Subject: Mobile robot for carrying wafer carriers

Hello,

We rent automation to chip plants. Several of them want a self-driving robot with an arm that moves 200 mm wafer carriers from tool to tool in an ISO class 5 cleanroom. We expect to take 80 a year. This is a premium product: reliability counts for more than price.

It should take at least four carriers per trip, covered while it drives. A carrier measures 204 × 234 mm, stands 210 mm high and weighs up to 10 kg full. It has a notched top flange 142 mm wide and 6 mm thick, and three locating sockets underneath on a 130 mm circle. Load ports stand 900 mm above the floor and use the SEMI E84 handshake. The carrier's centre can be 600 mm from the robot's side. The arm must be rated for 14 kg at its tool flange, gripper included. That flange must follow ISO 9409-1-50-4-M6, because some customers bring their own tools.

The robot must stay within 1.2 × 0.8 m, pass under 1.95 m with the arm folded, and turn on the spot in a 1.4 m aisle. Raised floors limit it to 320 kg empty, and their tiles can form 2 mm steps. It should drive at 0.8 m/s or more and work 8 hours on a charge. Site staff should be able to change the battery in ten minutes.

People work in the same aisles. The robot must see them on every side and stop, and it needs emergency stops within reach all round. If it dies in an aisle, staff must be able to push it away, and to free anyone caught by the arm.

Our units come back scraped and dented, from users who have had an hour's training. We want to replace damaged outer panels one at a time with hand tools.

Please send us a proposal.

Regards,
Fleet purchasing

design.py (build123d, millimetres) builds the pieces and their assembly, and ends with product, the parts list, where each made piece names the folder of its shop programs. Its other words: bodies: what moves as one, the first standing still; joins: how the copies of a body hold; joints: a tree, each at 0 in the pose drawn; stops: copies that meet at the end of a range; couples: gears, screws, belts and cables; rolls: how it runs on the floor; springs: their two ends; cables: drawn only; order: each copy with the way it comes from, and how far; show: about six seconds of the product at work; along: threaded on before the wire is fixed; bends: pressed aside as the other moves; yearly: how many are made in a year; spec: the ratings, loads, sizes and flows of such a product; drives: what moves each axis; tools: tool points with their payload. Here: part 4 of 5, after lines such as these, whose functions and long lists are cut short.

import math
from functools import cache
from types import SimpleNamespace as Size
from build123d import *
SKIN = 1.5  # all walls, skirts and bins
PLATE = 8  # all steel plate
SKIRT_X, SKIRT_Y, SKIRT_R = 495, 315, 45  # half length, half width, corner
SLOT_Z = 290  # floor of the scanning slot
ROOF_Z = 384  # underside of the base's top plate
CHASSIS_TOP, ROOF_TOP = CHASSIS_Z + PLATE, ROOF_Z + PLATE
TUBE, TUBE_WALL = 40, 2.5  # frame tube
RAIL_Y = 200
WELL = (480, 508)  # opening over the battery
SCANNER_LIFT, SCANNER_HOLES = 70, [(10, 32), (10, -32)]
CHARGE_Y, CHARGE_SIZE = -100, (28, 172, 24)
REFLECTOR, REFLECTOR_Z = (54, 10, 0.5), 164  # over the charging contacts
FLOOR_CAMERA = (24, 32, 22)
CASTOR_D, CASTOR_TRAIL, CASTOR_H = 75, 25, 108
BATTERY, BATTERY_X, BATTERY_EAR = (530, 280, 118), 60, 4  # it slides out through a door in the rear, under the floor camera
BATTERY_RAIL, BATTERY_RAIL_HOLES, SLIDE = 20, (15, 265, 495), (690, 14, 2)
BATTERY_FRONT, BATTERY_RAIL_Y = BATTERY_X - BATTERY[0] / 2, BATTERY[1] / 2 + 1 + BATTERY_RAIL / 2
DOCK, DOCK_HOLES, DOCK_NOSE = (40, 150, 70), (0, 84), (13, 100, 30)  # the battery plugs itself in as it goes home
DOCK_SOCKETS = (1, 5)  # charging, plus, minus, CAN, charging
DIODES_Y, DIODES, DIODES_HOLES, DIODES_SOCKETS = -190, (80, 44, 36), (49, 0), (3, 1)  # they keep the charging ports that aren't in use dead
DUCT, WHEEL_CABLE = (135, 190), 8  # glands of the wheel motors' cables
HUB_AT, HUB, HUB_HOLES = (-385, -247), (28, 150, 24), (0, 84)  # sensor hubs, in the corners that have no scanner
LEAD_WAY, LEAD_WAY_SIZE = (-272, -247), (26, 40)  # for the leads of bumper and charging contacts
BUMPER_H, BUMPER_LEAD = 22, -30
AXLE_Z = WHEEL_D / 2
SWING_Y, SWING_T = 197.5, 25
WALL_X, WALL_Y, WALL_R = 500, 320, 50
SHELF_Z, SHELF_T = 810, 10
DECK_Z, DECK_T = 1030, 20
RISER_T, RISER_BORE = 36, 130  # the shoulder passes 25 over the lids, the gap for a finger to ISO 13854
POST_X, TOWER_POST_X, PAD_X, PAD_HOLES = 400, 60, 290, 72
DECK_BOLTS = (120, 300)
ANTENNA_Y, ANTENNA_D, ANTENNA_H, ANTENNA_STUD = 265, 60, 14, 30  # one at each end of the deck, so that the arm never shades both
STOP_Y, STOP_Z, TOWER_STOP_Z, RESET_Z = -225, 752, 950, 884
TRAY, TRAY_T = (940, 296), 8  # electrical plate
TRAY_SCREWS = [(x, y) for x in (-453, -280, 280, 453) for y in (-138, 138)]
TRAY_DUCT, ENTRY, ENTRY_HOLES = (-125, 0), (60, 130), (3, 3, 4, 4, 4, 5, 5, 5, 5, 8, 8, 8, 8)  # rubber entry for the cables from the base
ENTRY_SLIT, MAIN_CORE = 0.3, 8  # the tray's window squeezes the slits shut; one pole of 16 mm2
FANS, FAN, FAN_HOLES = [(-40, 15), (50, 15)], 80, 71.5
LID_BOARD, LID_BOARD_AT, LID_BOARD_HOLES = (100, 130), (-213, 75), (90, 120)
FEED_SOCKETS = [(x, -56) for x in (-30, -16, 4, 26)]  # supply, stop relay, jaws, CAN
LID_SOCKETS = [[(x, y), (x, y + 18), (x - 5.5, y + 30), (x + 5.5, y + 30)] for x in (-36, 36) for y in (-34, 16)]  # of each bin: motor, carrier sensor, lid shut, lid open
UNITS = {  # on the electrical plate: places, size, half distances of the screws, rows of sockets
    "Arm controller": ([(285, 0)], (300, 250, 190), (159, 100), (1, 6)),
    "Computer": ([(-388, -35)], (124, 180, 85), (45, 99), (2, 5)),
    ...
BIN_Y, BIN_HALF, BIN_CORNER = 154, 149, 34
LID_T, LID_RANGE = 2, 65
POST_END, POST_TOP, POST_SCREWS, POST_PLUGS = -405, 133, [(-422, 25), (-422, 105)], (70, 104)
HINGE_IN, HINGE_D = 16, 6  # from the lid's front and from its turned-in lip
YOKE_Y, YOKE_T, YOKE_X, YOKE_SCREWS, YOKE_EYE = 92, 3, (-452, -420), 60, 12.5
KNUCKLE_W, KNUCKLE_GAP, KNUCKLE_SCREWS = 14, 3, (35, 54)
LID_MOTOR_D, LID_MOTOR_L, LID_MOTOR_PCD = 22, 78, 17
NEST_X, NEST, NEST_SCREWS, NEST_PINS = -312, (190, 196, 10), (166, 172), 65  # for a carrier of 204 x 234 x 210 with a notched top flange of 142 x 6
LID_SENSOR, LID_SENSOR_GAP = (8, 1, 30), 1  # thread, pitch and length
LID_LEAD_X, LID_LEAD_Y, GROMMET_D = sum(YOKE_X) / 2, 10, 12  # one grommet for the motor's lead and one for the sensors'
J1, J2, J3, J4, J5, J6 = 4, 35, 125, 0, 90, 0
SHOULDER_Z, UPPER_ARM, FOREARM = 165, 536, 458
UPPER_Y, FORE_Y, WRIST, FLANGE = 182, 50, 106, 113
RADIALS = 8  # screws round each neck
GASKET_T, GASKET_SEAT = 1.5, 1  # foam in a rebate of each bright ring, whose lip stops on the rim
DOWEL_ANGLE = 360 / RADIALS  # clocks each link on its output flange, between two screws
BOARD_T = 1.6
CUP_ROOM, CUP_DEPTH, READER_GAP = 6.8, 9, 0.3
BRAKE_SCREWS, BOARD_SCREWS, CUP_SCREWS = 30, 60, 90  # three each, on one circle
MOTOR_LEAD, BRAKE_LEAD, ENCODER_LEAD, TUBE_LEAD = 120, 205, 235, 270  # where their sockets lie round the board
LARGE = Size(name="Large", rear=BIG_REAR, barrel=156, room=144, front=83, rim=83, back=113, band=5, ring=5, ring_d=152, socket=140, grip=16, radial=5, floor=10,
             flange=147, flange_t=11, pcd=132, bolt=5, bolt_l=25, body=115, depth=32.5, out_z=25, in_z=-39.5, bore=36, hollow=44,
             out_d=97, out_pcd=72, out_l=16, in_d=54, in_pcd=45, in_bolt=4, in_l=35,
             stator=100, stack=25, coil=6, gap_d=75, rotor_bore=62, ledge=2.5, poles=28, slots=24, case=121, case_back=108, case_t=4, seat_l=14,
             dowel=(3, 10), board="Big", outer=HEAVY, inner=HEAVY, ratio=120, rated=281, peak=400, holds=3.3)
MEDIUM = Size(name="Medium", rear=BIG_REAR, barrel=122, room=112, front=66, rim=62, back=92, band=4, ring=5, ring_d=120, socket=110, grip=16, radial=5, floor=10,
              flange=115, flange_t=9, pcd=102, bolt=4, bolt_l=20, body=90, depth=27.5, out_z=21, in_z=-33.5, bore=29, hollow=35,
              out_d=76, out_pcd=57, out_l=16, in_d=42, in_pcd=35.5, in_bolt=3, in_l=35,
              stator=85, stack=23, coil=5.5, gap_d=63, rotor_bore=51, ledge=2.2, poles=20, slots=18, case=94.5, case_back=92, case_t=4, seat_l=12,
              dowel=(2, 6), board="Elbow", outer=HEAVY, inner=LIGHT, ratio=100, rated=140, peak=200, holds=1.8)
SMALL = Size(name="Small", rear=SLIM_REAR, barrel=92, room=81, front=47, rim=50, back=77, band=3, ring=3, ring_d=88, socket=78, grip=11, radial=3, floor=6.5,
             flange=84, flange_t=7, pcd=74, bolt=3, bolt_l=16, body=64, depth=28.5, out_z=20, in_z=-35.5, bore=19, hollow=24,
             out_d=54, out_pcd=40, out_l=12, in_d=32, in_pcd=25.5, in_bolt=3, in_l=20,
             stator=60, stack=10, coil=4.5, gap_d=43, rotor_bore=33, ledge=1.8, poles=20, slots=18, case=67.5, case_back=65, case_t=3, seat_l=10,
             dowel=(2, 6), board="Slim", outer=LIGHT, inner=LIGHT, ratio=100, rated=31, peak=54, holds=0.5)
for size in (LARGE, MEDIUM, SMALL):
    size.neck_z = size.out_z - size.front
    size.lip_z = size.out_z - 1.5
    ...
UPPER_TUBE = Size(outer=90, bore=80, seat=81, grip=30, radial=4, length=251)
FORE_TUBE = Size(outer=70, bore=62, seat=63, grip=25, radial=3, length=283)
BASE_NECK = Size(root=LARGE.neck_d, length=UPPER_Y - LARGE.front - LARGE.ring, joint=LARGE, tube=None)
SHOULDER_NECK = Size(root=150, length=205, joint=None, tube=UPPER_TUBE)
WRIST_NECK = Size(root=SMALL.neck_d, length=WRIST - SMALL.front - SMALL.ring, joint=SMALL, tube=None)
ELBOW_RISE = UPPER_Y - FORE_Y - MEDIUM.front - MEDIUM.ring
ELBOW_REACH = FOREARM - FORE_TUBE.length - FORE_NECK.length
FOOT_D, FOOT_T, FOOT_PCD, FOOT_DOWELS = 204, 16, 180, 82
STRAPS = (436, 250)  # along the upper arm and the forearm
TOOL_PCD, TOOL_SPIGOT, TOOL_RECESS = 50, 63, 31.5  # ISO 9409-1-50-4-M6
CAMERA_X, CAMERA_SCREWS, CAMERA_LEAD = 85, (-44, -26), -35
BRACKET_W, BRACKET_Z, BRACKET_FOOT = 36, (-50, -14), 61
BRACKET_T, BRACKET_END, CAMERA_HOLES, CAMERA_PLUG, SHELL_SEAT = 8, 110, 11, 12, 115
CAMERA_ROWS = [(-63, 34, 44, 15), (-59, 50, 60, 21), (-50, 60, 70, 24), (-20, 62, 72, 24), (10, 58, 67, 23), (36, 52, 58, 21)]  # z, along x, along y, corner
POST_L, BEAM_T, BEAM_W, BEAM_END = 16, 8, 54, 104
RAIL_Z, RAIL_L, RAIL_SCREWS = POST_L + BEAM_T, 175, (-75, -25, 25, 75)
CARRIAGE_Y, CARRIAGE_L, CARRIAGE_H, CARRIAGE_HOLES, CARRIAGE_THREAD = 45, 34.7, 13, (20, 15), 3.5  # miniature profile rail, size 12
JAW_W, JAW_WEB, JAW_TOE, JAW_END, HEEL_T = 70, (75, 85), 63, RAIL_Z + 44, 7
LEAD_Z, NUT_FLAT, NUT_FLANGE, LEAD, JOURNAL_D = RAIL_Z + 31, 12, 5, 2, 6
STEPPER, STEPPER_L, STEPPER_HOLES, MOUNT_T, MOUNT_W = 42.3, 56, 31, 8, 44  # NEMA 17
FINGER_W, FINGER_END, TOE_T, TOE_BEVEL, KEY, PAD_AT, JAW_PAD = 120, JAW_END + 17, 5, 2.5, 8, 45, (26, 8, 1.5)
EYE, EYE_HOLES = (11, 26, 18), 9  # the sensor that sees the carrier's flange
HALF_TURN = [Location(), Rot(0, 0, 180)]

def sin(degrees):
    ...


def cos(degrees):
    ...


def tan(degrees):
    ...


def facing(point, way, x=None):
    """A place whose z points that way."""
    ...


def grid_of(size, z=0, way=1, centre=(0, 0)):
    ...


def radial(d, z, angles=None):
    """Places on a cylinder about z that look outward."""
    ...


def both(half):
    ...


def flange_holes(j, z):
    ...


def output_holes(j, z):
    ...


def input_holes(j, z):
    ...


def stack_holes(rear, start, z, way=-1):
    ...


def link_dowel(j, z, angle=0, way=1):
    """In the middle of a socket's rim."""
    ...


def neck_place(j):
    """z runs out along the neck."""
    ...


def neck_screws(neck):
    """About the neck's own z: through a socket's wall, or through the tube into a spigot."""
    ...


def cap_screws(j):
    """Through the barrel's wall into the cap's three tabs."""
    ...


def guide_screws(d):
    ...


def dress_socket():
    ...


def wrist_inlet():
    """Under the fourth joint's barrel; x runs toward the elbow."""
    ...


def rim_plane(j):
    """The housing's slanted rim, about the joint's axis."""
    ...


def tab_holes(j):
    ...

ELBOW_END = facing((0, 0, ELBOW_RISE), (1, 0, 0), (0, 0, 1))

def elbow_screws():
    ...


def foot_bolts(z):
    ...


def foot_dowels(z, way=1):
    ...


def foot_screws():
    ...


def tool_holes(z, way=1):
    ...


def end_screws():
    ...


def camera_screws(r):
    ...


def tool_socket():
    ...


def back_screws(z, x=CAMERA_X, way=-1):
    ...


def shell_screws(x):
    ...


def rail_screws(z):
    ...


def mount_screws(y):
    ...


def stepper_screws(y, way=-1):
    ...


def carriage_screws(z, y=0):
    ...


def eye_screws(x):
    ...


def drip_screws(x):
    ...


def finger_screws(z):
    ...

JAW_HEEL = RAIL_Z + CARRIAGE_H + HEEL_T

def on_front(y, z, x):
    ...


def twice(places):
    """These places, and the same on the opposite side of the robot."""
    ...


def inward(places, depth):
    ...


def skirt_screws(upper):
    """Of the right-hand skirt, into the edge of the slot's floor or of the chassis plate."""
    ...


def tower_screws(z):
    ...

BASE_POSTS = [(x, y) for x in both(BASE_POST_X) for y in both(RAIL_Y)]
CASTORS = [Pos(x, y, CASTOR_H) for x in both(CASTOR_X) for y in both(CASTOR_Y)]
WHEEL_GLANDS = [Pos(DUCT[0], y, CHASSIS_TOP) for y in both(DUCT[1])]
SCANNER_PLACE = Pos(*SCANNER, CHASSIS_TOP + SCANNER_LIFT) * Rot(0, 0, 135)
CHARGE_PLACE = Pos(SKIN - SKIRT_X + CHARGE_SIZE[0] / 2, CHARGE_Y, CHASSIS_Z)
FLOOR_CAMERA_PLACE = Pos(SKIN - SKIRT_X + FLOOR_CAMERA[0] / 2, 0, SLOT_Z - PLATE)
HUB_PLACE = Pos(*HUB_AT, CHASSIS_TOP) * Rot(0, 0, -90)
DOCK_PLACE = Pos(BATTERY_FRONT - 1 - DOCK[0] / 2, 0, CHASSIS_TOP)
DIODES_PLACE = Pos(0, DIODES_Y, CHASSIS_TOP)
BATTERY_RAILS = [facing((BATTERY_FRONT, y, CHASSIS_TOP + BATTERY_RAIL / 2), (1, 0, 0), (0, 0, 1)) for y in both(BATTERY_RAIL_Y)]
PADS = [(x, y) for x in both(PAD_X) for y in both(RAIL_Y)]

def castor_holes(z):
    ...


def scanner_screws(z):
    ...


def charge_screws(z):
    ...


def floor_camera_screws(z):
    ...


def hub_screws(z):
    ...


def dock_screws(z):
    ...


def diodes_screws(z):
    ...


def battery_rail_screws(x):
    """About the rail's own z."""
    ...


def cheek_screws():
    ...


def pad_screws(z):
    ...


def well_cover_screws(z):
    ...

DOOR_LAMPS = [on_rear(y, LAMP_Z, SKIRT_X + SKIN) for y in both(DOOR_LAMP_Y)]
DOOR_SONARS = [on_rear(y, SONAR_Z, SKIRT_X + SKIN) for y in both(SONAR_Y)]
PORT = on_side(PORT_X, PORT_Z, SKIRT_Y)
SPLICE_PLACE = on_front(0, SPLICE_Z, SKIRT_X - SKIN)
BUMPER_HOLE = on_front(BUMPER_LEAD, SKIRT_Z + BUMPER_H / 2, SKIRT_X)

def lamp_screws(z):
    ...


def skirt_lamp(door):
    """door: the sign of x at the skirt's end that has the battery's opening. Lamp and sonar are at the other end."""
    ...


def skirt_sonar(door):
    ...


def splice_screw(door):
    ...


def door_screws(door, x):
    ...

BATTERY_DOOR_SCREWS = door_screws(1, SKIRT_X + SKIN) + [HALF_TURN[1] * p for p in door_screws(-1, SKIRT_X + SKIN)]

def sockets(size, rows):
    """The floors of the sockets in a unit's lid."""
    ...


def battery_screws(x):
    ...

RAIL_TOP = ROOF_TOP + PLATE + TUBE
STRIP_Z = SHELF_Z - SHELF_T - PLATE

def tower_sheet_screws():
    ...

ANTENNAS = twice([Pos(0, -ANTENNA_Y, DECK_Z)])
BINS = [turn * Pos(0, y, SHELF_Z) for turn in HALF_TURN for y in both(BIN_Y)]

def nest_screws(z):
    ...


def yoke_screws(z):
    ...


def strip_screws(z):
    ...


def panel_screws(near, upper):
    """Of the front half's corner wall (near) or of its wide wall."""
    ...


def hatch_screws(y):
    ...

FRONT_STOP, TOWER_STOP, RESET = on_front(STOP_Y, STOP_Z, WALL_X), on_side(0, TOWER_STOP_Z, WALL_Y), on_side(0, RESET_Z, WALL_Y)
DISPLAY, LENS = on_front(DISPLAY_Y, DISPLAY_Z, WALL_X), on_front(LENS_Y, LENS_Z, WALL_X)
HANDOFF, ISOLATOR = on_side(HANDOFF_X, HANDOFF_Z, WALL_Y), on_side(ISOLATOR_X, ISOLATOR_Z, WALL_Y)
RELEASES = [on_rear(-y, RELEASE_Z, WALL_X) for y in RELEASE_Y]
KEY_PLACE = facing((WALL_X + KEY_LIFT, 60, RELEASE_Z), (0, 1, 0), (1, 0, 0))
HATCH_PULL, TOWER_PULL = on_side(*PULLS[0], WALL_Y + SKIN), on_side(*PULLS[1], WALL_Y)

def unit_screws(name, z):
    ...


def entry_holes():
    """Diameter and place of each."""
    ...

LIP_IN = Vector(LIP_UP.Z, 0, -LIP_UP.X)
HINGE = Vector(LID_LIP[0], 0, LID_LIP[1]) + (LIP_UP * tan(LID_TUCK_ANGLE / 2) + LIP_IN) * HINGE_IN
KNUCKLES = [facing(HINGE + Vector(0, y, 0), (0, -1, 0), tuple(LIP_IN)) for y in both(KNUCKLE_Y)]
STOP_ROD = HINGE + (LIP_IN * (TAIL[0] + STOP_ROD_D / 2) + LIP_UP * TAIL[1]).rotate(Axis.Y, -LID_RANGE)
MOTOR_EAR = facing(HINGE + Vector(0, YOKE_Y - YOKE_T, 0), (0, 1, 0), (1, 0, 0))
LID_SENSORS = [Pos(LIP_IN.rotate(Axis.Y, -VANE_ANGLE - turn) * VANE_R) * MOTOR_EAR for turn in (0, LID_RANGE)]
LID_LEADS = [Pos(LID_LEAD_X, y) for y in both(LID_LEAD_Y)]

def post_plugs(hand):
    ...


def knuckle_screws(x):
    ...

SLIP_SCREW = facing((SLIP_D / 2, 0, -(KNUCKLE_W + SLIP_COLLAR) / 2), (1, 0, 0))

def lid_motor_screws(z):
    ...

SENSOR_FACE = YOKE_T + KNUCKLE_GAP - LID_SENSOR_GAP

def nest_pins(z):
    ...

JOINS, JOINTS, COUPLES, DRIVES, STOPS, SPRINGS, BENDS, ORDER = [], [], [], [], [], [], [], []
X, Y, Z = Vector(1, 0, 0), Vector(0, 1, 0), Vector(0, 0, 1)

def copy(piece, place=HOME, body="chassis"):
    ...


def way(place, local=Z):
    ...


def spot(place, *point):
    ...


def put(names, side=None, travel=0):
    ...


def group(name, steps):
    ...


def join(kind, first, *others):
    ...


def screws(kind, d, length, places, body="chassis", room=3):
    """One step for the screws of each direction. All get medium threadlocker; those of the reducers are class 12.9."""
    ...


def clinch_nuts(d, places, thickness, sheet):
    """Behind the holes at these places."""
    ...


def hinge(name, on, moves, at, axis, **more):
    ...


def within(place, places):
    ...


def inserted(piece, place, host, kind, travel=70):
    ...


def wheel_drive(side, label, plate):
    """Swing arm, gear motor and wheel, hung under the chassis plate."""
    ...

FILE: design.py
def base():
    plate, floor, roof = copy("Chassis plate"), copy("Slot floor"), copy("Base roof")
    posts = [copy("Base post", Pos(*p, CHASSIS_TOP)) for p in BASE_POSTS]
    walls = [copy("Slot wall", turn) for turn in HALF_TURN]
    for part in (plate, floor, roof):  # fillet welds, MIG
        join("weld", part, *posts)
    join("weld", floor, *walls)
    ORDER.extend(put(plate) + put(posts, Z, 30) + put(floor, Z, 130) + put(walls, Z, 120) + put(roof, Z, 30))
    for k, place in enumerate(CASTORS, 1):
        axle = place * facing((-CASTOR_TRAIL, 0, CASTOR_D / 2 - CASTOR_H), Y)
        parts = [copy("Castor plate", place), copy("Castor fork", place, f"castor fork {k}"), copy("Castor wheel", axle, f"castor wheel {k}")]
        ORDER.extend(put(copy("Castor pad", place), -Z, 40) + put(parts, -Z, 40) + screws("Cap", 8, 30, within(place, castor_holes(-3))))
        hinge(f"castor swivel {k}", "chassis", f"castor fork {k}", place.position, Z)
        hinge(f"castor wheel {k}", f"castor fork {k}", f"castor wheel {k}", axle.position, Y)
    wheel_drive(-1, "right", plate)
    wheel_drive(1, "left", plate)
    ORDER.extend(screws("Cap", 6, 20, cheek_screws()))
    ORDER.extend(put([copy("Cable gland", place) for place in WHEEL_GLANDS], Z, 20))
    for turn in HALF_TURN:
        ORDER.extend(put(copy("Charging block", turn * CHARGE_PLACE), -Z, 140) + screws("Cap", 4, 30, within(turn * CHARGE_PLACE, charge_screws(-CHARGE_SIZE[2]))))
        corner = way(turn * SCANNER_PLACE, X)
        ORDER.extend(put([copy("Scanner spacer", turn * SCANNER_PLACE * Pos(*p, -SCANNER_LIFT)) for p in SCANNER_HOLES], corner, 100))
        ORDER.extend(put([copy(p, turn * SCANNER_PLACE) for p in ("Scanner", "Scanner hood")], corner, 160) + screws("Cap", 6, 90, within(turn, scanner_screws(-SCANNER_LIFT - PLATE))))


def battery_bay():
    for place in BATTERY_RAILS:
        ORDER.extend(put(copy("Battery rail", place), X, 720) + screws("Cap", 6, 30, within(place, battery_rail_screws(BATTERY_RAIL / 2))))
    strips = [copy("Slide strip", Pos(BATTERY_FRONT, y, CHASSIS_TOP)) for y in both(BATTERY[1] / 2 - SLIDE[1] / 2)]
    join("glue", "Chassis plate-1", *strips)
    ORDER.extend(put(strips, X, 720) + put(copy("Battery dock", DOCK_PLACE), -X, 320) + screws("Cap", 4, 10, dock_screws(3)))
    for turn in HALF_TURN:
        ORDER.extend(put(copy("Sensor hub", turn * HUB_PLACE), way(turn, -Y), 100) + screws("Cap", 4, 10, within(turn, hub_screws(3))))
        ORDER.extend(put(copy("Charging diodes", turn * DIODES_PLACE), Z, 280) + screws("Cap", 4, 10, within(turn, diodes_screws(3))))
        ORDER.extend(put(copy("Floor camera", turn * FLOOR_CAMERA_PLACE), way(turn, -X), 40) + screws("Cap", 3, 10, within(turn * FLOOR_CAMERA_PLACE, floor_camera_screws(-3))))


def lamp_and_sonar(lamp, sonar, sheet):
    return put(copy("Lamp", lamp), way(lamp), 20) + screws("Button", 3, 6, within(lamp, lamp_screws(3))) + inserted("Sonar", sonar, sheet, "snap")


def skirts():
    for turn, name, door in zip(HALF_TURN, ("Skirt", "Left skirt"), (1, -1)):
        skirt, bumper, lamp = copy(name, turn), copy("Bumper", turn), turn * skirt_lamp(door)
        join("glue", bumper, skirt)
        nuts = clinch_nuts(3, within(lamp, lamp_screws(0)), SKIN, skirt) + clinch_nuts(4, within(turn, door_screws(door, SKIRT_X)), SKIN, skirt)
        ORDER.extend(put(group(name.lower(), put(skirt) + nuts), way(turn, -Y), 340) + screws("Button", 4, 8, within(turn, skirt_screws(True) + skirt_screws(False))) + put(bumper, way(turn, -Y), 340))
        if door > 0:
            ORDER.extend(put(copy("Skirt splice", SPLICE_PLACE), Y, 40) + inserted("Reflector", on_front(CHARGE_Y, REFLECTOR_Z, SKIRT_X), skirt, "glue", 10))
        ORDER.extend(screws("Button", 4, 6, [turn * splice_screw(door)]))
        ORDER.extend(lamp_and_sonar(lamp, turn * skirt_sonar(door), skirt) + inserted("Service socket", turn * PORT, skirt, "snap"))


def battery():
    """Behind four screws of the door it is held by two more, which a straight driver reaches through the opening."""
    ORDER.extend(put(copy("Battery"), X, 720) + screws("Cap", 6, 16, battery_screws(BATTERY_FRONT + BATTERY[0] + BATTERY_EAR)))
    door = copy("Battery door")
    steps = put(door)
    for lamp, sonar in zip(DOOR_LAMPS, DOOR_SONARS):
        steps += clinch_nuts(3, within(lamp, lamp_screws(0)), SKIN, door) + lamp_and_sonar(lamp, sonar, door)
    ORDER.extend(put(group("battery door", steps), X, 40) + screws("Button", 4, 6, BATTERY_DOOR_SCREWS))


def electrics():
    top = ROOF_TOP + TRAY_T
    ORDER.extend(put(copy("Tray"), Z, 30) + screws("Button", 4, 16, [Pos(*p, top) for p in TRAY_SCREWS]))
    ORDER.extend(inserted("Cable entry", Pos(*TRAY_DUCT, top), "Tray-1", "snap", 30))
    for turn in HALF_TURN:
        ORDER.extend(put(copy("Well cover", turn), Z, 30) + screws("Button", 4, 8, within(turn, well_cover_screws(ROOF_TOP + SKIN))))
    for name, (places, *sizes) in UNITS.items():
        ORDER.extend(put([copy(name, Pos(*p, top)) for p in places], Z, 220) + screws("Button", 4, 10, unit_screws(name, top + 3)))
    for centre in FANS:
        ORDER.extend(put(copy("Fan", Pos(*centre, top)), Z, 220) + screws("Cap", 4, 30, grid_of((FAN_HOLES, FAN_HOLES), top + 25, centre=centre)))
    ORDER.extend(put([copy("Board spacer", p) for p in grid_of(LID_BOARD_HOLES, top, centre=LID_BOARD_AT)], Z, 220) + put(copy("Lid board", Pos(*LID_BOARD_AT, top + 8)), Z, 220))
    ORDER.extend(screws("Cap", 3, 16, grid_of(LID_BOARD_HOLES, top + 8 + BOARD_T, centre=LID_BOARD_AT)))


def frame():
    pads = [copy("Frame pad", Pos(*p, ROOF_TOP)) for p in PADS]
    crown, steps, towers = copy("Tower crown"), put(pads), []
    for k, y in enumerate(both(RAIL_Y)):
        rail = copy("Frame rail", facing((-POST_X - TUBE / 2 - 10, y, RAIL_TOP - TUBE / 2), X, -Z))
        join("weld", rail, *pads[k::2])  # fillet welds, MIG
        steps += put(rail, Z, 30)
        for turn, sign in zip(HALF_TURN, (1, -1)):
            corner, tower = copy("Corner post", Pos(sign * POST_X, y, RAIL_TOP)), copy("Tower post", Pos(sign * TOWER_POST_X, y, RAIL_TOP))
            strip = copy("Shelf strip", Pos(0, y, STRIP_Z) * turn)
            join("weld", rail, corner, tower)
            join("weld", strip, corner, tower)
            towers.append(tower)
            steps += put([corner, tower], Z, 650) + put(strip, Z, 250)
    join("weld", crown, *towers)
    ORDER.extend(put(group("frame", steps + put(crown, Z, 30)), Z, 640) + screws("Cap", 8, 16, pad_screws(ROOF_TOP + PLATE)))
    ORDER.extend(put(copy("Deck"), Z, 30) + screws("Cap", 8, 30, grid_of(DECK_BOLTS, DECK_Z)))
    ORDER.extend(put([copy("Antenna", p) for p in ANTENNAS], Z, 40) + put([copy("Sensor nut", p) for p in inward(ANTENNAS, DECK_T + 6)], -Z, 20))
    for turn in HALF_TURN:
        ORDER.extend(put(copy("Tower sheet", turn), way(turn, -X), 450) + screws("Button", 4, 8, within(turn, tower_sheet_screws())))


def bin_with_lid(k, at):
    lid_body, across = f"lid {k}", way(at, Y)
    tub, nest, yoke = copy("Bin tub", at), copy("Nest", at), copy("Hinge yoke", at)
    steps, trim = put(tub), []
    for hand, name in ((-1, "Right bin post"), (1, "Left bin post")):
        wall = at * Pos(0, hand * (BIN_HALF - SKIN / 2), 0)
        side, seal, post = copy("Bin side", wall), copy("Bin seal", wall), copy(name, at)
        JOINS.extend([[side, tub, "weld"], [seal, side, "glue"]])  # TIG, ground flush
        BENDS.append([seal, f"Lid-{k}"])
        steps += put(side, across * hand, 30)
        holes = [at * facing((x, hand * (BIN_HALF + SKIN), z), (0, hand, 0)) for x, z in POST_SCREWS]
        trim += clinch_nuts(3, inward(holes, SKIN), SKIN, side) + put(seal, Z, 40) + put(post, across * hand, 60) + screws("Button", 3, 5, holes)
        trim += [step for place in within(at, post_plugs(hand)) for step in inserted("Hole plug", place, post, "snap", 10)]
    ear, idle = at * MOTOR_EAR, at * facing(HINGE - Y * (YOKE_Y - YOKE_T), Y)
    motor, shaft = copy("Lid motor", ear), copy("Lid motor shaft", at * facing(MOTOR_EAR.position, Y, LIP_IN), lid_body)
    bush, pin = copy("Hinge bush", idle), copy("Hinge pin", idle * Pos(0, 0, -YOKE_T - KNUCKLE_GAP - KNUCKLE_W), lid_body)
    knuckles = [copy(name, at * p, lid_body) for name, p in zip(("Knuckle", "Drive knuckle"), KNUCKLES)]
    hub, rod = copy("Slip hub", at * KNUCKLES[1], lid_body), copy("Stop rod", at * facing(STOP_ROD + Y * YOKE_Y, -Y))
    JOINS.extend([[bush, yoke, "press"], [hub, knuckles[1], "press"], [rod, yoke, "glue"]])
    hinge_steps = put(yoke) + clinch_nuts(4, within(at, yoke_screws(SKIN)), YOKE_T, yoke) + put(bush, across, 20) + put([motor, shaft], -across, 30) + screws("Cap", 2, 6, within(ear, lid_motor_screws(YOKE_T)))
    for lead, sensor in zip(within(at, LID_LEADS), within(at, LID_SENSORS)):
        hinge_steps += inserted("Grommet", lead * Pos(0, 0, SKIN), yoke, "snap", 15) + put(copy("Lid sensor", sensor), -across, 20) + put(copy("Lid sensor nut", sensor * Pos(0, 0, -4)), -across, 30)
    hinge_steps += put(pin, -across, 40) + put(knuckles[0], -across, 40)
    hinge_steps += put(group(f"drive knuckle {k}", put(knuckles[1]) + put(hub, across, 30)), across, 40) + screws("Set", 3, 4, [at * KNUCKLES[1] * SLIP_SCREW * Pos(0, 0, 0.5)], lid_body)
    hinge_steps += screws("Set", 4, 6, [at * KNUCKLES[0] * facing((HINGE_D / 2 + 6, 0, 0), X)], lid_body) + put(rod, -across, 220)
    pins = [copy("Nest pin", at * p) for p in nest_pins(SKIN + NEST[2])]
    join("press", nest, *pins)
    steps += trim + put(group(f"hinge {k}", hinge_steps), Z, 320) + screws("Button", 4, 8, within(at, yoke_screws(0)))
    steps += put(nest, Z, 320) + put(pins, Z, 320) + put(copy("Carrier sensor", at * Pos(NEST_X, 0, SKIN + NEST[2])), -Z, 70)
    steps += put(copy("Sensor nut", at * Pos(NEST_X, 0, SKIN - 6)), -Z, 50)
    steps += put(copy("Lid", at, lid_body), way(at, Vector(-1, 0, 1).normalized()), 220) + screws("Button", 4, 10, [at * p * s for p in KNUCKLES for s in knuckle_screws(-HINGE_IN)], lid_body)
    ORDER.extend(put(group(f"bin {k}", steps), Z, 380) + screws("Cap", 5, 20, within(at, nest_screws(-SHELF_T))))
    hinge(lid_body, "chassis", lid_body, spot(at, *HINGE), -across, range=[0, LID_RANGE])
    STOPS.append({"joint": lid_body, "at": LID_RANGE, "between": [knuckles[0], rod]})
    # The hub slips at 2.5 N m, under the gear's 3: a hand can open the lid or push it shut, with or without power, and the two sensors see it
    DRIVES.append({"joint": lid_body, "by": [motor, shaft], "rated": 2, "peak": 2.5, "speed": 48, "brake": True})


def stop_button(place):
    body, head, nut, contacts = [copy(f"Stop {part}", place) for part in ("body", "head", "nut", "contacts")]
    return put([body, head], way(place), 30) + put(nut, -way(place), 30) + put(contacts, -way(place), 30)


def walls():
    ORDER.extend(step for turn in HALF_TURN for step in put(copy("Rim", turn), way(turn, -Y), 340))
    for k, (turn, wide) in enumerate(zip(HALF_TURN, ("Front wall", "Rear wall")), 1):
        corner, tower, wall, hatch = copy("Corner wall", turn), copy("Tower wall", turn), copy(wide, turn), copy("Hatch", turn)
        nuts = clinch_nuts(3, within(turn, hatch_screws(WALL_Y)), SKIN, corner)
        ORDER.extend(put(group(f"corner wall {k}", put(corner) + nuts + stop_button(turn * FRONT_STOP)), way(turn, -X), 450) + screws("Button", 4, 10, within(turn, panel_screws(True, False))))
        ORDER.extend(screws("Button", 4, 8, within(turn, panel_screws(True, True))))
        ORDER.extend(put(wall, way(turn, -X), 450) + screws("Button", 4, 10, within(turn, panel_screws(False, False))) + screws("Button", 4, 8, within(turn, panel_screws(False, True))))
        ORDER.extend(put(group(f"tower wall {k}", put(tower) + stop_button(turn * TOWER_STOP)), way(turn, -Y), 80))
        ORDER.extend(screws("Button", 4, 10, within(turn, tower_screws(ROOF_Z + PLATE / 2))) + screws("Button", 4, 8, within(turn, tower_screws(DECK_Z - DECK_T / 2))))
        ORDER.extend(put(hatch, way(turn, -Y), 30) + screws("Button", 3, 5, within(turn, hatch_screws(WALL_Y + SKIN))))
        ORDER.extend(inserted("Pull", turn * HATCH_PULL, hatch, "snap") + inserted("Pull", turn * TOWER_PULL, tower, "snap") + inserted("Reset button", turn * RESET, tower, "snap"))
    ORDER.extend(inserted("Display", DISPLAY, "Front wall-1", "snap") + inserted("Lens", LENS, "Front wall-1", "snap"))
    ORDER.extend(inserted("Handoff sensor", HANDOFF, "Rear wall-1", "snap") + inserted("Isolator", ISOLATOR, "Rear wall-1", "snap"))
    ORDER.extend(step for place in RELEASES for step in inserted("Release button", place, "Rear wall-1", "snap"))
    holder, key = copy("Key holder", KEY_PLACE), copy("Jaw key", KEY_PLACE)
    JOINS.extend([[holder, "Rear wall-1", "glue"], [key, holder, "snap"]])
    ORDER.extend(put(holder, X, 30) + put(key, Y, 50))

def arm_joint(name, j, housing, at, clocked, own, other):
    """A whole joint, built aside. own: the body of its housing; other: the body of its output, which is turned by clocked."""
    rear, n, spinning, front = j.rear, j.name, f"{name} rotor", way(at)
    out, seat, stack = at * Rot(0, 0, clocked), at * Pos(0, 0, j.case_end), at * Pos(0, 0, j.brake_end)
    case, stator, reducer = [copy(f"{n} {p}", at, own) for p in ("motor case", "stator", "reducer")]
    wave, shaft, rotor = [copy(f"{n} {p}", at, spinning) for p in ("wave generator", "rotor shaft", "rotor")]
    output, flange, tube = [copy(f"{n} {p}", out, other) for p in ("reducer output", "output flange", "cable tube")]
    inner, outer = [copy(f"{rear.name} bearing {side} ring", at * Pos(0, 0, j.case_floor - rear.bearing_w), body) for side, body in (("inner", spinning), ("outer", own))]
    rating = "Turret" if name == "J1" else n
    brake, disc = copy(f"{rating} brake", seat, own), copy(f"{rating} brake disc", seat, spinning)
    fast, slow = copy(f"{rear.name} motor magnet", stack, spinning), copy(f"{rear.name} output magnet", stack, other)
    seal = copy(f"{n} output seal", at, own)
    guard = copy(f"{rear.name} tube bush", at * Pos(0, 0, j.out_z + j.floor), other)
    dowel = copy(f"Link dowel {j.dowel[0]}", out * link_dowel(j, j.out_z + j.ring - j.dowel[1] / 2, DOWEL_ANGLE)[0], other)
    cup, reader, pad = copy(f"{rear.name} encoder cup", stack, own), copy(f"{rear.name} encoder", stack, own), copy(f"{rear.name} gap pad", stack * Rot(0, 0, MOTOR_LEAD), own)
    steady = [copy(f"{rear.name} steady {side} ring", stack, body) for side, body in (("inner", other), ("outer", own))]
    board, grommet = [copy(p, at * facing((0, 0, j.board_z), -Z, X), own) for p in (f"{j.board} driver board", f"{j.inner.name} line grommet")]
    JOINS.extend([[stator, case, "glue"], [rotor, shaft, "glue"], [inner, shaft, "press"], [dowel, flange, "press"], [steady[1], cup, "press"], [reader, cup, "glue"], [pad, cup, "glue"], [grommet, board, "snap"]])
    join("glue", shaft, fast, disc)  # medium-strength retaining compound, which a puller undoes; the disc's lining floats on its hub
    join("glue", tube, slow)  # likewise
    join("press", tube, flange, guard)
    join("press", seal, reducer)  # stretched on
    gear = group(f"{name} gear", put([reducer, output, wave]) + put(shaft, -front, 20) + put(rotor, -front, 80)
                 + screws("Cap", j.in_bolt, j.in_l, within(at, input_holes(j, j.rotor_end)), spinning) + put([inner, outer], -front, 50))
    hub = group(f"{name} output", put(flange) + put(tube, -front, 20) + put(guard, front, 30) + put(dowel, front, 30))
    reading = group(f"{name} reader", put(cup) + put(steady, front, 20) + put(reader, front, 20))
    driver = group(f"{name} driver", put(board) + put(grommet, -front, 15))
    steps = put(housing) + put(case, front, 130) + put(stator, front, 120) + put(gear, front, 150) + screws("Cap", j.bolt, j.bolt_l, within(at, flange_holes(j, j.flange_t)), own)
    steps += put(seal, front, 20) + put(hub, front, 160) + screws("Cap", j.bolt, j.out_l, within(out, output_holes(j, j.out_z + j.floor)), other)
    steps += put(copy(f"{rear.name} wave washer", seat, own), -front, 90) + put([brake, disc], -front, 90)
    steps += screws("Cap", rear.bolt, rear.bolt_l, within(stack, stack_holes(rear, BRAKE_SCREWS, 0)), own) + put(fast, -front, 70) + put(slow, -front, 70)
    steps += put(reading, -front, 70) + screws("Sunk", 3, 14, within(stack, stack_holes(rear, CUP_SCREWS, -CUP_DEPTH)), own) + put(pad, -front, 60)
    steps += put([copy(f"{rear.name} driver spacer", p, own) for p in within(stack, stack_holes(rear, BOARD_SCREWS, -CUP_DEPTH))], -front, 60) + put(driver, -front, 60)
    steps += screws("Cap", 3, 12, within(at, stack_holes(rear, BOARD_SCREWS, j.board_z - BOARD_T)), own)
    gasket = copy(f"{n} cap gasket", at * rim_plane(j).offset(GASKET_SEAT - GASKET_T).location, own)
    cap, band, inserts = copy(f"{n} cap", at, own), copy(f"{n} cap ring", at, own), [(copy("Cap insert", p, own), way(p)) for p in within(at, tab_holes(j))]
    join("press", cap, *dict(inserts))  # melted in hot
    join("glue", band, cap, gasket)
    cover = group(f"{name} cover", put(cap) + [step for insert, side in inserts for step in put(insert, side, 15)] + put(band, front, 70) + put(gasket, front, 70))
    steps += put(cover, -front, 120) + screws("Sunk", 3, 10, within(at, cap_screws(j)), own, 12)
    hinge(spinning, own, spinning, at.position, front)
    COUPLES.append({"follows": spinning, "drive": name, "ratio": -j.ratio, "between": [wave, output], "unit": True})
    # The lesser of the reducer's limits and the motor's at 65% efficiency. With 14 kg at full reach, gripper included, J2 holds 280 N m, J3 124 and J4 25;
    # with the gripper on top of the 14 kg, 295, 130 and 27. Their brakes hold 396, 180 and 50 N m and J1's 120, which is under each reducer's peak
    DRIVES.append({"joint": name, "by": [stator, rotor], "rated": j.rated, "peak": j.peak, "speed": SPEEDS[name], "brake": True})
    return group(name, steps)


def joint_frame(j, centre, output, neck):
    return facing(centre + output * (j.front - j.out_z), output, neck)


def socket_screws(j, places, body):
    return screws("Sunk", j.radial, 12 if j.radial == 5 else 10, places, body, 3 if j.radial == 5 else 12)


def link_tube(name, tube, start, first, second, second_group, body):
    """The tube between two spigots, bonded and screwed."""
    link = copy(name, start, body)
    join("glue", link, first, second)
    rows = [screws("Sunk", tube.radial, 12 if tube is UPPER_TUBE else 10, within(start, radial(tube.outer, z)), body) for z in (tube.grip / 2, tube.length - tube.grip / 2)]
    ORDER.extend(put(link, way(start), 60) + rows[0] + put(second_group, way(start), 60) + rows[1])


# The arm's axes in its pose. Whatever their speeds, the controller holds the tool to 1.1 m/s and 2 m/s2: with the push at the shoulder, 1231 up, that is 380 N m
# about the floor and 55 in yaw. A loss of power sets the brakes at once: J1's puts 86 N m on the tyres, and J2's up to 650 on the castors, for as long as the arm moves.
# So J2 and J3 swing the tool across the robot at 0.25 m/s at most: the far castors then rise under 0.2, which is less than their treads are squeezed
# With the arm out sideways every move keeps to 0.25 m/s and 0.5 m/s2, a stop's ramp included: that is 305 N m, where a robot of 260 kg bears 360
SPEEDS = {"J1": 120, "J2": 120, "J3": 180, "J4": 150, "J5": 150, "J6": 180}
FOOT_PLACE = Pos(0, 0, DECK_Z + RISER_T)
TURRET = FOOT_PLACE * Rot(0, 0, J1)
SIDE = way(TURRET, Y)
UPPER_WAY, FORE_WAY, WRIST_WAY = [way(TURRET * Rot(0, a, 0)) for a in (J2, J2 - J3, J2 - J3 - J4)]
TOOL_WAY = SIDE.rotate(Axis((0, 0, 0), WRIST_WAY), J5)
SHOULDER = spot(FOOT_PLACE, 0, 0, SHOULDER_Z)
ELBOW = SHOULDER + UPPER_WAY * UPPER_ARM
WRIST_1 = ELBOW + FORE_WAY * FOREARM + SIDE * FORE_Y
WRIST_2 = WRIST_1 + SIDE * WRIST
WRIST_3 = WRIST_2 + WRIST_WAY * WRIST
AT_J1, AT_J2 = joint_frame(LARGE, SHOULDER, -Z, SIDE), joint_frame(LARGE, SHOULDER + SIDE * UPPER_Y, -SIDE, UPPER_WAY)
AT_J3, AT_J4 = joint_frame(MEDIUM, ELBOW + SIDE * UPPER_Y, -SIDE, -UPPER_WAY), joint_frame(SMALL, WRIST_1, SIDE, -FORE_WAY)
AT_J5, AT_J6 = joint_frame(SMALL, WRIST_2, WRIST_WAY, -SIDE), joint_frame(SMALL, WRIST_3, TOOL_WAY, -WRIST_WAY)
AT_ELBOW = facing(ELBOW + SIDE * (FORE_Y + ELBOW_RISE), -SIDE, FORE_WAY)
AT_TOOL = facing(WRIST_3 + TOOL_WAY * FLANGE, TOOL_WAY, WRIST_WAY) * Rot(0, 0, -J6)
UPPER_STRAP = facing(SHOULDER + SIDE * UPPER_Y + UPPER_WAY * STRAPS[0], UPPER_WAY, -SIDE) * Rot(0, 0, -60)
FORE_STRAP = facing(ELBOW + SIDE * FORE_Y + FORE_WAY * STRAPS[1], FORE_WAY, -Z)
AT_INLET, AT_SOCKET = AT_J4 * wrist_inlet(), AT_TOOL * tool_socket()


def clock(at, screw):
    """How far an output flange is turned, so that its threads meet the next link's screws."""
    local = way(at.inverse() * screw)
    return math.degrees(math.atan2(local.Y, local.X)) - 180 / RADIALS


def arm():
    dowels = [copy("Foot dowel", p) for p in foot_dowels(DECK_Z - 12)]
    join("press", "Deck-1", *dowels)
    ORDER.extend(put(dowels, Z, 130) + put(copy("Riser", Pos(0, 0, DECK_Z)), Z, 130) + put(copy("Foot", FOOT_PLACE), Z, 130) + screws("Cap", 10, 70, within(FOOT_PLACE, foot_bolts(FOOT_T))))
    first, second = within(FOOT_PLACE, foot_screws()), within(AT_J1 * neck_place(LARGE), neck_screws(BASE_NECK))
    third, sixth = within(AT_ELBOW, elbow_screws()), within(AT_TOOL, end_screws())
    fourth, fifth = [within(at * neck_place(SMALL), neck_screws(WRIST_NECK)) for at in (AT_J5, AT_J6)]
    ORDER.extend(put(arm_joint("J1", LARGE, copy("Base housing", AT_J1, "shoulder"), AT_J1, clock(AT_J1, first[0]), "shoulder", "chassis"), Z, 60) + socket_screws(LARGE, first, "chassis"))
    root, top = copy("Shoulder housing", AT_J2, "upper arm"), copy("Elbow housing", AT_J3, "upper arm")
    ORDER.extend(put(arm_joint("J2", LARGE, root, AT_J2, clock(AT_J2, second[0]), "upper arm", "shoulder"), SIDE, 60) + socket_screws(LARGE, second, "shoulder"))
    joint = arm_joint("J3", MEDIUM, top, AT_J3, clock(AT_J3, third[0]), "upper arm", "forearm")
    link_tube("Upper tube", UPPER_TUBE, AT_J2 * neck_place(LARGE) * Pos(0, 0, SHOULDER_NECK.length), root, top, joint, "upper arm")
    root, top = copy("Elbow", AT_ELBOW, "forearm"), copy("Forearm housing", AT_J4, "forearm")
    ORDER.extend(put(root, -SIDE, 60) + socket_screws(MEDIUM, third, "forearm"))
    joint = arm_joint("J4", SMALL, top, AT_J4, clock(AT_J4, fourth[0]), "forearm", "wrist 1")
    link_tube("Forearm tube", FORE_TUBE, AT_ELBOW * ELBOW_END * Pos(0, 0, ELBOW_REACH), root, top, joint, "forearm")
    ORDER.extend(put(copy("Wrist inlet", AT_INLET, "forearm"), way(AT_INLET), 20))
    ORDER.extend(put(arm_joint("J5", SMALL, copy("Wrist housing", AT_J5, "wrist 1"), AT_J5, clock(AT_J5, fifth[0]), "wrist 1", "wrist 2"), SIDE, 60) + socket_screws(SMALL, fourth, "wrist 1"))
    ORDER.extend(put(arm_joint("J6", SMALL, copy("Wrist housing", AT_J6, "wrist 2"), AT_J6, clock(AT_J6, sixth[0]), "wrist 2", "hand"), WRIST_WAY, 60) + socket_screws(SMALL, fifth, "wrist 2"))
    module, light, strip, bracket, housing = [copy(p, AT_TOOL, "hand") for p in ("End module", "Light ring", "Light strip", "Camera bracket", "Camera housing")]
    camera, plugs = copy("Camera", AT_TOOL * Pos(CAMERA_X, 0, CAMERA_ROWS[-1][0]), "hand"), [copy("Hole plug", p, "hand") for p in within(AT_TOOL, back_screws(CAMERA_ROWS[0][0]))]
    join("glue", module, strip, light)
    JOINS.extend([plug, housing, "snap"] for plug in plugs)
    wired = group("end module", put(module) + put(copy("Tool socket", AT_SOCKET, "hand"), way(AT_SOCKET), 20))
    ORDER.extend(put(wired, TOOL_WAY, 40) + socket_screws(SMALL, sixth, "hand") + [{"put": [strip], "in_place": "wound"}] + put(light, TOOL_WAY, 30))
    ORDER.extend(put(bracket, way(AT_TOOL, X), 40) + screws("Cap", 4, 25, within(AT_TOOL, camera_screws(BRACKET_FOOT)), "hand"))
    ORDER.extend(put(housing, way(AT_TOOL, X), 70) + screws("Button", 3, 12, within(AT_TOOL, shell_screws(SHELL_SEAT)), "hand"))
    ORDER.extend(put(camera, TOOL_WAY, 70) + screws("Cap", 3, 12, within(AT_TOOL, back_screws(BRACKET_Z[1] - BRACKET_T)), "hand", 45) + put(plugs, -TOOL_WAY, 12))
    plate = copy("Rating plate", AT_J1, "shoulder")
    join("glue", plate, "Base housing-1")
    ORDER.extend(put(plate, -SIDE, 60) + put(copy("Cable guide", AT_J1, "shoulder"), -SIDE, 60) + screws("Button", 4, 12, within(AT_J1, guide_screws(LARGE.barrel + 12)), "shoulder"))
    outlet = AT_J1 * dress_socket()
    ORDER.extend(put(copy("Dress socket", outlet, "shoulder"), way(outlet), 20) + put(copy("Dress plug", outlet, "shoulder"), way(outlet), 20))
    ORDER.extend(put(copy("Dress coupler", AT_INLET, "forearm"), way(AT_INLET), 20))
    for piece, place, link, body in (("Upper strap", UPPER_STRAP, "Upper tube-1", "upper arm"), ("Forearm strap", FORE_STRAP, "Forearm tube-1", "forearm")):
        strap = copy(piece, place, body)
        join("tie", strap, link)  # hook and loop
        ORDER.append({"put": [strap], "in_place": "tied"})
    for name, on, moves, at, axis, pose, limit in (
            ("J1", "chassis", "shoulder", SHOULDER, Z, J1, 270), ("J2", "shoulder", "upper arm", SHOULDER, SIDE, J2, 180), ("J3", "upper arm", "forearm", ELBOW, -SIDE, J3, 163),
            ("J4", "forearm", "wrist 1", WRIST_1, -SIDE, J4, 180), ("J5", "wrist 1", "wrist 2", WRIST_2, WRIST_WAY, J5, 180), ("J6", "wrist 2", "hand", WRIST_3, -TOOL_WAY, J6, 270)):
        hinge(name, on, moves, at, axis, range=[-limit - pose, limit - pose])  # the joint's own range; the controller keeps the arm clear of the cabinet


def gripper():
    at, along = AT_TOOL, way(AT_TOOL, Y)
    post, beam, mount, rail = copy("Tool post", at, "hand"), copy("Beam", at, "hand"), copy("Motor mount", at, "hand"), copy("Rail", at * Pos(0, 0, RAIL_Z), "hand")
    dowel = copy("Tool dowel", at * Pos(-TOOL_PCD / 2, 0, -5.5), "hand")
    face = at * facing((0, BEAM_END + MOUNT_T, LEAD_Z), -Y, X)
    motor, screw = copy("Jaw motor", face, "hand"), copy("Lead screw", face, "lead screw")
    halves = [(at * turn, body) for turn, body in zip(HALF_TURN, ("left jaw", "right jaw"))]
    carriages = [copy("Carriage", half * Pos(0, CARRIAGE_Y, RAIL_Z), body) for half, body in halves]
    nuts = [copy("Lead nut", half * facing((0, sum(JAW_WEB) / 2, LEAD_Z), Y, X), body) for half, body in halves]
    join("press", dowel, post)
    drive = group("jaw drive", put([motor, screw, *nuts]) + [{"put": [mount], "path": [-along * 4, -TOOL_WAY * 60]}] + screws("Cap", 3, 12, within(at, stepper_screws(BEAM_END)), "hand"))
    ORDER.extend(put(group("tool post", put(post) + put(dowel, -TOOL_WAY, 20)), TOOL_WAY, 30) + put(beam, TOOL_WAY, 30) + screws("Sunk", 6, 35, within(at, tool_holes(RAIL_Z)), "hand"))
    ORDER.extend(put([rail, *carriages], TOOL_WAY, 30) + screws("Cap", 3, 10, within(at, rail_screws(RAIL_Z + 3.5)), "hand", 50))
    ORDER.extend(put(copy("Flange sensor", at, "hand"), way(at, -X), 20) + screws("Cap", 3, 16, within(at, eye_screws(BEAM_W / 2 + EYE[0])), "hand"))
    for half, body in halves:
        ORDER.extend(put(copy("Jaw", half, body), TOOL_WAY, 40) + screws("Cap", 3, 10, within(half, carriage_screws(JAW_HEEL, CARRIAGE_Y)), body, 50))
    ORDER.extend(put(drive, TOOL_WAY, 70) + screws("Cap", 4, 16, within(at, mount_screws(BEAM_END + MOUNT_T)), "hand"))
    far = halves[1][0]
    plate, bush = copy("End block", far, "hand"), copy("Screw bush", far * facing((0, BEAM_END + MOUNT_T, LEAD_Z), Y), "hand")
    join("press", bush, plate)
    ORDER.extend(put(group("end block", put(plate) + put(bush, -along, 20)), -along, 20) + screws("Cap", 4, 16, within(far, mount_screws(BEAM_END + MOUNT_T)), "hand"))
    ORDER.extend(put(copy("Drip tray", at, "hand"), -along, 240) + screws("Button", 3, 6, within(at, twice(drip_screws(MOUNT_W / 2 + SKIN))), "hand"))
    for half, body in halves:
        finger, pads = copy("Finger", half, body), [copy("Jaw pad", half * Pos(x, 0), body) for x in both(PAD_AT)]
        join("glue", finger, *pads)
        ORDER.extend(put(group(body, put(finger) + put(pads, -TOOL_WAY, 20)), TOOL_WAY, 30) + screws("Sunk", 3, 25, within(half, finger_screws(FINGER_END)), body))
    ORDER.extend(put(copy("Tool plug", AT_SOCKET, "hand"), way(AT_SOCKET), 20))
    ends = [JAW_WEB[1] + NUT_FLANGE - BEAM_END, CARRIAGE_Y - CARRIAGE_L / 2]  # the encoder keeps the jaws' place without power, and the screw locks itself
    JOINTS.extend({"name": body, "type": "slide", "on": "hand", "moves": body, "at": spot(half, 0, CARRIAGE_Y, RAIL_Z), "axis": way(half, -Y), "range": ends} for half, body in halves)
    hinge("lead screw", "hand", "lead screw", face.position, along)
    COUPLES.extend([{"follows": "lead screw", "drive": "left jaw", "ratio": 360 / LEAD, "between": [screw, nuts[0]], "unit": True},
                    {"follows": "right jaw", "drive": "lead screw", "ratio": LEAD / 360, "between": [nuts[1], screw], "unit": True}])
    STOPS.extend([{"joint": "left jaw", "at": ends[0], "between": [nuts[0], mount]}, {"joint": "left jaw", "at": ends[1], "between": carriages}])
    DRIVES.append({"joint": "left jaw", "by": [motor, screw], "rated": 100, "peak": 200, "speed": 20})


base()
battery_bay()
electrics()
frame()
for turn in HALF_TURN:
    ORDER.extend(put(copy("Shelf", turn), way(turn, -X), 450) + screws("Cap", 6, 16, within(turn, strip_screws(STRIP_Z))))
for k, place in enumerate(BINS, 1):
    bin_with_lid(k, place)
arm()
gripper()
walls()
skirts()
battery()

# Rails. Every cable carries both poles, but the main line, the fans and the light strip have a single core for each
#   48 V, 16 mm2, plus: battery with its own 100 A fuse > dock > main fuse 80 A > isolator > contactor 1 > contactor 2 > branch fuses. Minus: dock > isolator > the branch fuses' minus bar.
#     From there to arm controller and wheel driver, 40 A and 6 mm2 each.
#   Charging, 58 V and 30 A: each charging block and service socket > a 40 A fuse and an ideal diode of its own > dock > the battery's protected input. No port is fed from the battery or from another port.
#   24 V, 15 A: converter, fed ahead of the contactors through a 10 A branch fuse and 2.5 mm2, each output fused > computer, safety controller, network switch, lid board, fans,
#     brake release, and the logic of arm controller and wheel driver, which with the wheels' encoders so stays awake through a stop.
#   24 V for the lids' motors and brakes, 3 A, and the jaws' motor, 2 A: out of the lid board, through both contacts of the safety controller's relay, and back.
#   48 V and CAN in the arm, limited to 22 A by the arm controller: driver boards of J1 to J6, one after the other through the hollow shafts > camera, which ends the bus.
#     2.5 mm2 up to J3, whose board fuses the wrist's 0.75 mm2 at 8 A. The loose cores' crimped contacts pass the tubes first and then click into their keyed housings.
# Drivers and inputs.
#   J1 to J6: each joint's board drives its motor (33, 24 and 9 A peak, on sleeved, soldered leads; an amplifier reads each phase's shunt) and its brake, and reads its twin encoder, each on a plug of its own.
#   Wheels: the wheel driver, with motor, brake and encoder cores in one cable a side.
#   Jaws: 24 V from behind the stop relay and CAN, 0.34 mm2: lid board > J1's hollow shaft > dress socket > outside cable over J2 and J3 > wrist inlet > loose cores through
#     the hollow shafts of J4 to J6 > tool socket > the motor's own driver, which also reads the flange sensor.
#     The arm lifts only when the jaws stand at the flange's width and the sensor sees it. Light ring: the camera's lamp output.
#   Lids: the lid board drives four motors with their brakes, and reads their encoders, each lid's shut and open sensor, and the four carrier sensors.
#     The arm enters a bin only while its lid reads open, and the robot drives only while all four read shut.
#   Safety controller: four stop buttons, two scanners, two bumpers, two reset buttons and both wheels' speed in; it chooses the scanners' fields by that speed, 0.9 m ahead at 1 m/s.
#     A stop opens the relay of lids and jaws at once, and ramps the arm down in 0.6 s and the wheels at 1 m/s2, in 1 s and 0.5 m from full speed.
#     At standstill, and after 1.3 s at the latest, the contactors open and the brakes set (stop category 1).
#   Brake release: while one of its two buttons is held, its own battery lifts the arm's or the wheels' brakes, with the torque off and the windings shorted, so that they give way slowly.
#   Network switch: computer, both scanners' range data, safety controller, wheel driver and arm controller; its radio has a coaxial lead to each antenna on the deck.
#   Computer: the battery's CAN, display, distance sensor, handoff sensor, lid board, and the two hubs with their lamps, sonars and floor cameras. Those on the battery door unplug there.
CABLES = []
BEND = 3.2  # least radius, in diameters
POWER, SIGNAL, SAFETY, PLUS, MINUS = "#d9651f rubber", "#8d9096 rubber", "#d8b020 rubber", "red rubber", "black rubber"


def on(body, *points):
    return [(body, Vector(p)) for p in points]


def cable(d, route, finish="black rubber", loose=False):
    """Straight runs from corner to corner, with a round bend at each: the tightest that it bears, or, if it hangs loose, the widest."""
    runs = [b - a for (_, a), (_, b) in zip(route, route[1:])]
    ways = [run.normalized() for run in runs]
    through = [[*route[0], ways[0]]]
    for k, ((body, corner), before, after) in enumerate(zip(route[1:], ways, ways[1:])):
        back = 0.45 * min(runs[k].length, runs[k + 1].length) if loose else BEND * d * tan(before.get_angle(after) / 2)
        through += [[body, corner - before * back, before], [body, corner + after * back, after]] if back > 0.1 else [[body, corner, before]]
    CABLES.append({"d": d, "finish": finish, "through": [*through, [*route[-1], ways[-1]]]})


def cores(d, route):
    """Both poles and the twisted CAN pair, loose round one way."""
    ways = [(b - a).normalized() for (_, a), (_, b) in zip(route, route[1:])]
    for k, colour in enumerate((PLUS, MINUS, SIGNAL)):
        side, strand = Plane((0, 0, 0), z_dir=ways[0]).x_dir.rotate(Axis((0, 0, 0), ways[0]), 120 * k) * 0.58 * d, []
        for (body, corner), before, after in zip(route, ways[:1] + ways, ways + ways[-1:]):
            shift = side - before * (side.dot(before + after) / before.dot(before + after))
            strand.append((body, corner + shift))
            side = shift - after * shift.dot(after)
        cable(d, strand, colour)


def at_height(point, z):
    return Vector(point.X, point.Y, z)


def wire(d, finish, *points):
    cable(d, on("chassis", *points), finish)


def base_and_cabinet_cables():
    top = ROOF_TOP + TRAY_T
    free = {name: [Vector(*p, top) + s for p in places for s in sockets(size, rows)] for name, (places, size, holes, rows) in UNITS.items()}
    board = Pos(*LID_BOARD_AT, top + 8 + BOARD_T)
    supply, relay, jaws, bus = [spot(board, *p) for p in FEED_SOCKETS]
    free["Lid board"] = [supply, bus, relay]
    dock = [spot(DOCK_PLACE, *s) for s in sockets(DOCK, DOCK_SOCKETS)]
    ducts = [(d, at + Vector(*TRAY_DUCT, top)) for d, at in entry_holes()]
    lanes, cellar = iter(range(top + 135, SHELF_Z, 5)), iter(range(SLOT_Z, ROOF_Z, 6))  # heights at which cables cross, over the units and under the tray

    def plug(name, k=0):
        return free[name].pop(k)

    def arch(a, b):
        z = next(lanes)
        return [a, at_height(a, z), at_height(b, z), b]

    def to_entry(d, route):
        """The route ends beside the battery; from there the cable runs under its hole in the tray."""
        (body, last), z, duct = route[-1], next(cellar), ducts.pop([size for size, at in ducts].index(d))[1]
        return route + on("chassis", at_height(last, z), at_height(duct, z))

    def from_below(d, finish, route, name, k=0):
        route = to_entry(d, route)
        cable(d, route + on("chassis", *arch(route[-1][1], plug(name, k))[1:]), finish)

    def from_wall(d, finish, place, depth, name, k=0, via=()):
        start, end = spot(place, 0, 0, -depth), plug(name, k)
        points = [start, start - way(place) * 4 * d, *via]
        wire(d, finish, *points, at_height(end, points[-1].Z), end)

    front = [(turn * f(door), depth) for turn, door in zip(HALF_TURN, (1, -1)) for f, depth in ((skirt_lamp, 0), (skirt_sonar, 16))]
    sensors = [front, [(p, 0) for p in DOOR_LAMPS] + [(p, 16) for p in DOOR_SONARS]]
    for turn, served, inlet in zip(HALF_TURN, sensors, (dock[0], dock[-1])):
        hub, (x, y), well = [spot(turn * HUB_PLACE, *s) for s in sockets(HUB, (1, 6))], LEAD_WAY, 15 - WELL[0] / 2
        scanner, bumper, feed = turn * SCANNER_PLACE, spot(turn * BUMPER_HOLE), spot(turn * CHARGE_PLACE, CHARGE_SIZE[0] / 2, 0, -CHARGE_SIZE[2] / 2)
        for d, finish, z, lane, name in ((4, SAFETY, 25, 236, "Safety controller"), (5, SIGNAL, 45, 248, "Network switch")):
            start = spot(scanner, -50, 0, z)
            from_below(d, finish, on("chassis", start, spot(scanner, -75, 0, z), spot(turn, -330, lane, start.Z), spot(turn, well, lane, start.Z)), name)
        corners = [spot(turn, x - 6, BUMPER_LEAD, bumper.Z), spot(turn, x - 6, y + 9, bumper.Z), spot(turn, x - 6, y + 9, 230), spot(turn, well, y + 9, 230)]
        from_below(3, SAFETY, on("chassis", bumper, *corners), "Safety controller")
        from_below(5, SIGNAL, on("chassis", hub[5], at_height(hub[5], 215), spot(turn, well, y, 215)), "Computer")
        camera = turn * on_front(0, SLOT_Z - PLATE - FLOOR_CAMERA[2] / 2, SKIRT_X - SKIN)
        for (place, depth), end in zip([*served, (camera, FLOOR_CAMERA[0])], hub):
            start = spot(place, 0, 0, -depth)
            wire(3, SIGNAL, start, start + way(turn, X) * 14, at_height(end, start.Z), end)
        charge, outlet, service = [spot(turn * DIODES_PLACE, *s) for s in sockets(DIODES, DIODES_SOCKETS)]
        above, port = spot(turn, x + 6, y - 7, 200), spot(turn * PORT, 0, 0, -30)
        wire(7, POWER, feed, spot(turn, x + 6, CHARGE_Y, feed.Z), at_height(above, feed.Z), above, at_height(charge, above.Z), charge)
        wire(7, POWER, port, port + way(turn, Y) * 30, at_height(service, port.Z), service)
        wire(7, POWER, outlet, at_height(outlet, SLOT_Z - 15), at_height(inlet, SLOT_Z - 15), inlet)
    for side, label in ((-1, "right"), (1, "left")):
        y = side * (SWING_Y - SWING_T / 2 - 150)
        from_below(WHEEL_CABLE, POWER, on(f"{label} swing arm", (42, y, AXLE_Z), (DUCT[0], y, AXLE_Z)) + on("chassis", (DUCT[0], side * DUCT[1], AXLE_Z)), "Wheel driver")
    from_below(MAIN_CORE, PLUS, on("chassis", dock[1]), "Main fuse")
    from_below(4, SIGNAL, on("chassis", dock[3]), "Computer")
    minus, terminal = to_entry(MAIN_CORE, on("chassis", dock[2])), ISOLATOR * Pos(12, -8)
    corners = [spot(terminal, -90, 0, -230), spot(terminal, 0, 0, -55 - 4 * MAIN_CORE), spot(terminal, 0, 0, -55)]
    cable(MAIN_CORE, minus + on("chassis", at_height(minus[-1][1], corners[0].Z), *corners), MINUS)
    for x, z, finish, name, k in ((-12, -24, PLUS, "Main fuse", 0), (-12, 8, PLUS, "Contactor", 0), (12, 24, MINUS, "Branch fuses", -1)):
        from_wall(MAIN_CORE, finish, ISOLATOR * Pos(x, z), 55, name, k, via=[spot(ISOLATOR, x - 90, z, -230)])
    wire(MAIN_CORE, PLUS, *arch(plug("Contactor", 1), plug("Contactor", 2)))
    for d, finish, first, second in (
            (MAIN_CORE, PLUS, "Contactor", "Branch fuses"), (3, SAFETY, "Contactor", "Safety controller"), (3, SAFETY, "Contactor", "Safety controller"), (MAIN_CORE, PLUS, "Contactor", "Branch fuses"),
            (6, POWER, "Branch fuses", "Converter"), (8, POWER, "Branch fuses", "Wheel driver"), (5, SIGNAL, "Converter", "Computer"), (4, SIGNAL, "Converter", "Safety controller"),
            (4, SIGNAL, "Converter", "Network switch"), (5, SIGNAL, "Converter", "Lid board"), (4, SIGNAL, "Converter", "Brake release"), (4, SIGNAL, "Computer", "Lid board"),
            (4, SAFETY, "Safety controller", "Wheel driver"), (4, SAFETY, "Wheel driver", "Safety controller"), (4, SAFETY, "Brake release", "Wheel driver"), (4, SIGNAL, "Converter", "Wheel driver"),
            (5, SIGNAL, "Network switch", "Computer"), (5, SIGNAL, "Network switch", "Wheel driver"), (5, SIGNAL, "Network switch", "Safety controller"),
            (8, POWER, "Branch fuses", "Arm controller"), (4, SAFETY, "Safety controller", "Arm controller"), (5, SIGNAL, "Network switch", "Arm controller"),
            (5, SIGNAL, "Converter", "Arm controller"), (4, SAFETY, "Brake release", "Arm controller"), (5, SAFETY, "Safety controller", "Lid board")):
        wire(d, finish, *arch(plug(first), plug(second, -1 if second == "Arm controller" and d < 8 else 0)))
    for place in RELEASES:
        from_wall(4, SAFETY, place, 20, "Brake release")
    for x, y in FANS:
        route = arch(Vector(x + 24, y + FAN / 2 - 4, top + 25), plug("Converter"))
        for k, colour in ((-1, PLUS), (1, MINUS)):
            wire(1.5, colour, *[p + Vector(k, k, 0) * 0.8 for p in route])
    for place, depth in ((DISPLAY, 25), (LENS, 16)):
        from_wall(4, SIGNAL, place, depth, "Computer")
    from_wall(4, SIGNAL, HANDOFF, 25, "Computer", via=[spot(HANDOFF, 0, 0, -220)])
    for turn in HALF_TURN:
        from_wall(4, SAFETY, turn * FRONT_STOP, 47, "Safety controller", via=[spot(turn, -POST_X - 40, -120, STOP_Z - 30)])
        for place, depth, x in ((TOWER_STOP, 47, -14), (RESET, 20, 14)):
            inside = spot(turn, x, -120, place.position.Z)
            from_wall(4, SAFETY, turn * place, depth, "Safety controller", via=[inside, at_height(inside, SHELF_Z - 60 + x)])
    for place in ANTENNAS:
        inside = spot(place, 0, ANTENNA_Y - 140, -ANTENNA_STUD - 12)
        from_wall(3, "black rubber", place, ANTENNA_STUD, "Network switch", -1, via=[inside, at_height(inside, SHELF_Z - 30)])
    for k, at in enumerate(BINS):
        rear, z = HINGE + Y * (YOKE_Y - YOKE_T - LID_MOTOR_L), SHELF_Z - 50 - 6 * k
        motor, carrier, *ends = [spot(board, *p) for p in LID_SOCKETS[k]]
        hole, stem = spot(at * LID_LEADS[0], 0, 0, rear.Z - 14), spot(at, NEST_X, 0, SKIN + NEST[2] - 45)
        wire(4, SIGNAL, spot(at, *rear), spot(at, rear.X, -LID_LEAD_Y, rear.Z), hole, at_height(hole, z), at_height(motor, z), motor)
        wire(4, SIGNAL, stem, at_height(stem, z - 30), at_height(carrier, z - 30), carrier)
        for sensor, end, aside in zip(within(at, LID_SENSORS), ends, both(1.5)):
            hole = spot(at * LID_LEADS[1], aside, 0, 40)
            wire(3, SIGNAL, spot(sensor, 0, 0, SENSOR_FACE - LID_SENSOR[2]), spot(sensor, 0, 0, LID_LEAD_Y + YOKE_T - YOKE_Y), hole, at_height(hole, z + 20), at_height(end, z + 20), end)
    return plug("Arm controller"), jaws

def polar(at, r, angle, z):
    return spot(at, r * cos(angle), r * sin(angle), z)


def to_tube(j, at, own, other):
    """From the contacts of the board's inner socket, straight for the length of its plug, through the grommet and the hollow shaft."""
    z, x = j.board_z - BOARD_T - j.inner.rise, j.inner.aside
    return on(own, polar(at, j.rear.inlet + 1.8 * j.inner.peg, TUBE_LEAD, z), spot(at, x, 0, z)) + on(other, spot(at, x, 0, j.out_z + j.floor + 2))


def to_neck(j, at, own):
    """From the contacts of the board's outer socket, straight for the length of its plug, past the motor, into the neck."""
    z, r = j.board_z - BOARD_T - j.outer.rise, j.room / 2 - 1.3 * j.outer.core
    return on(own, spot(at, j.rear.notch[0] - 1.8 * j.outer.peg, 0, z), spot(at, r, 0, z), spot(at, r, 0, j.neck_z))
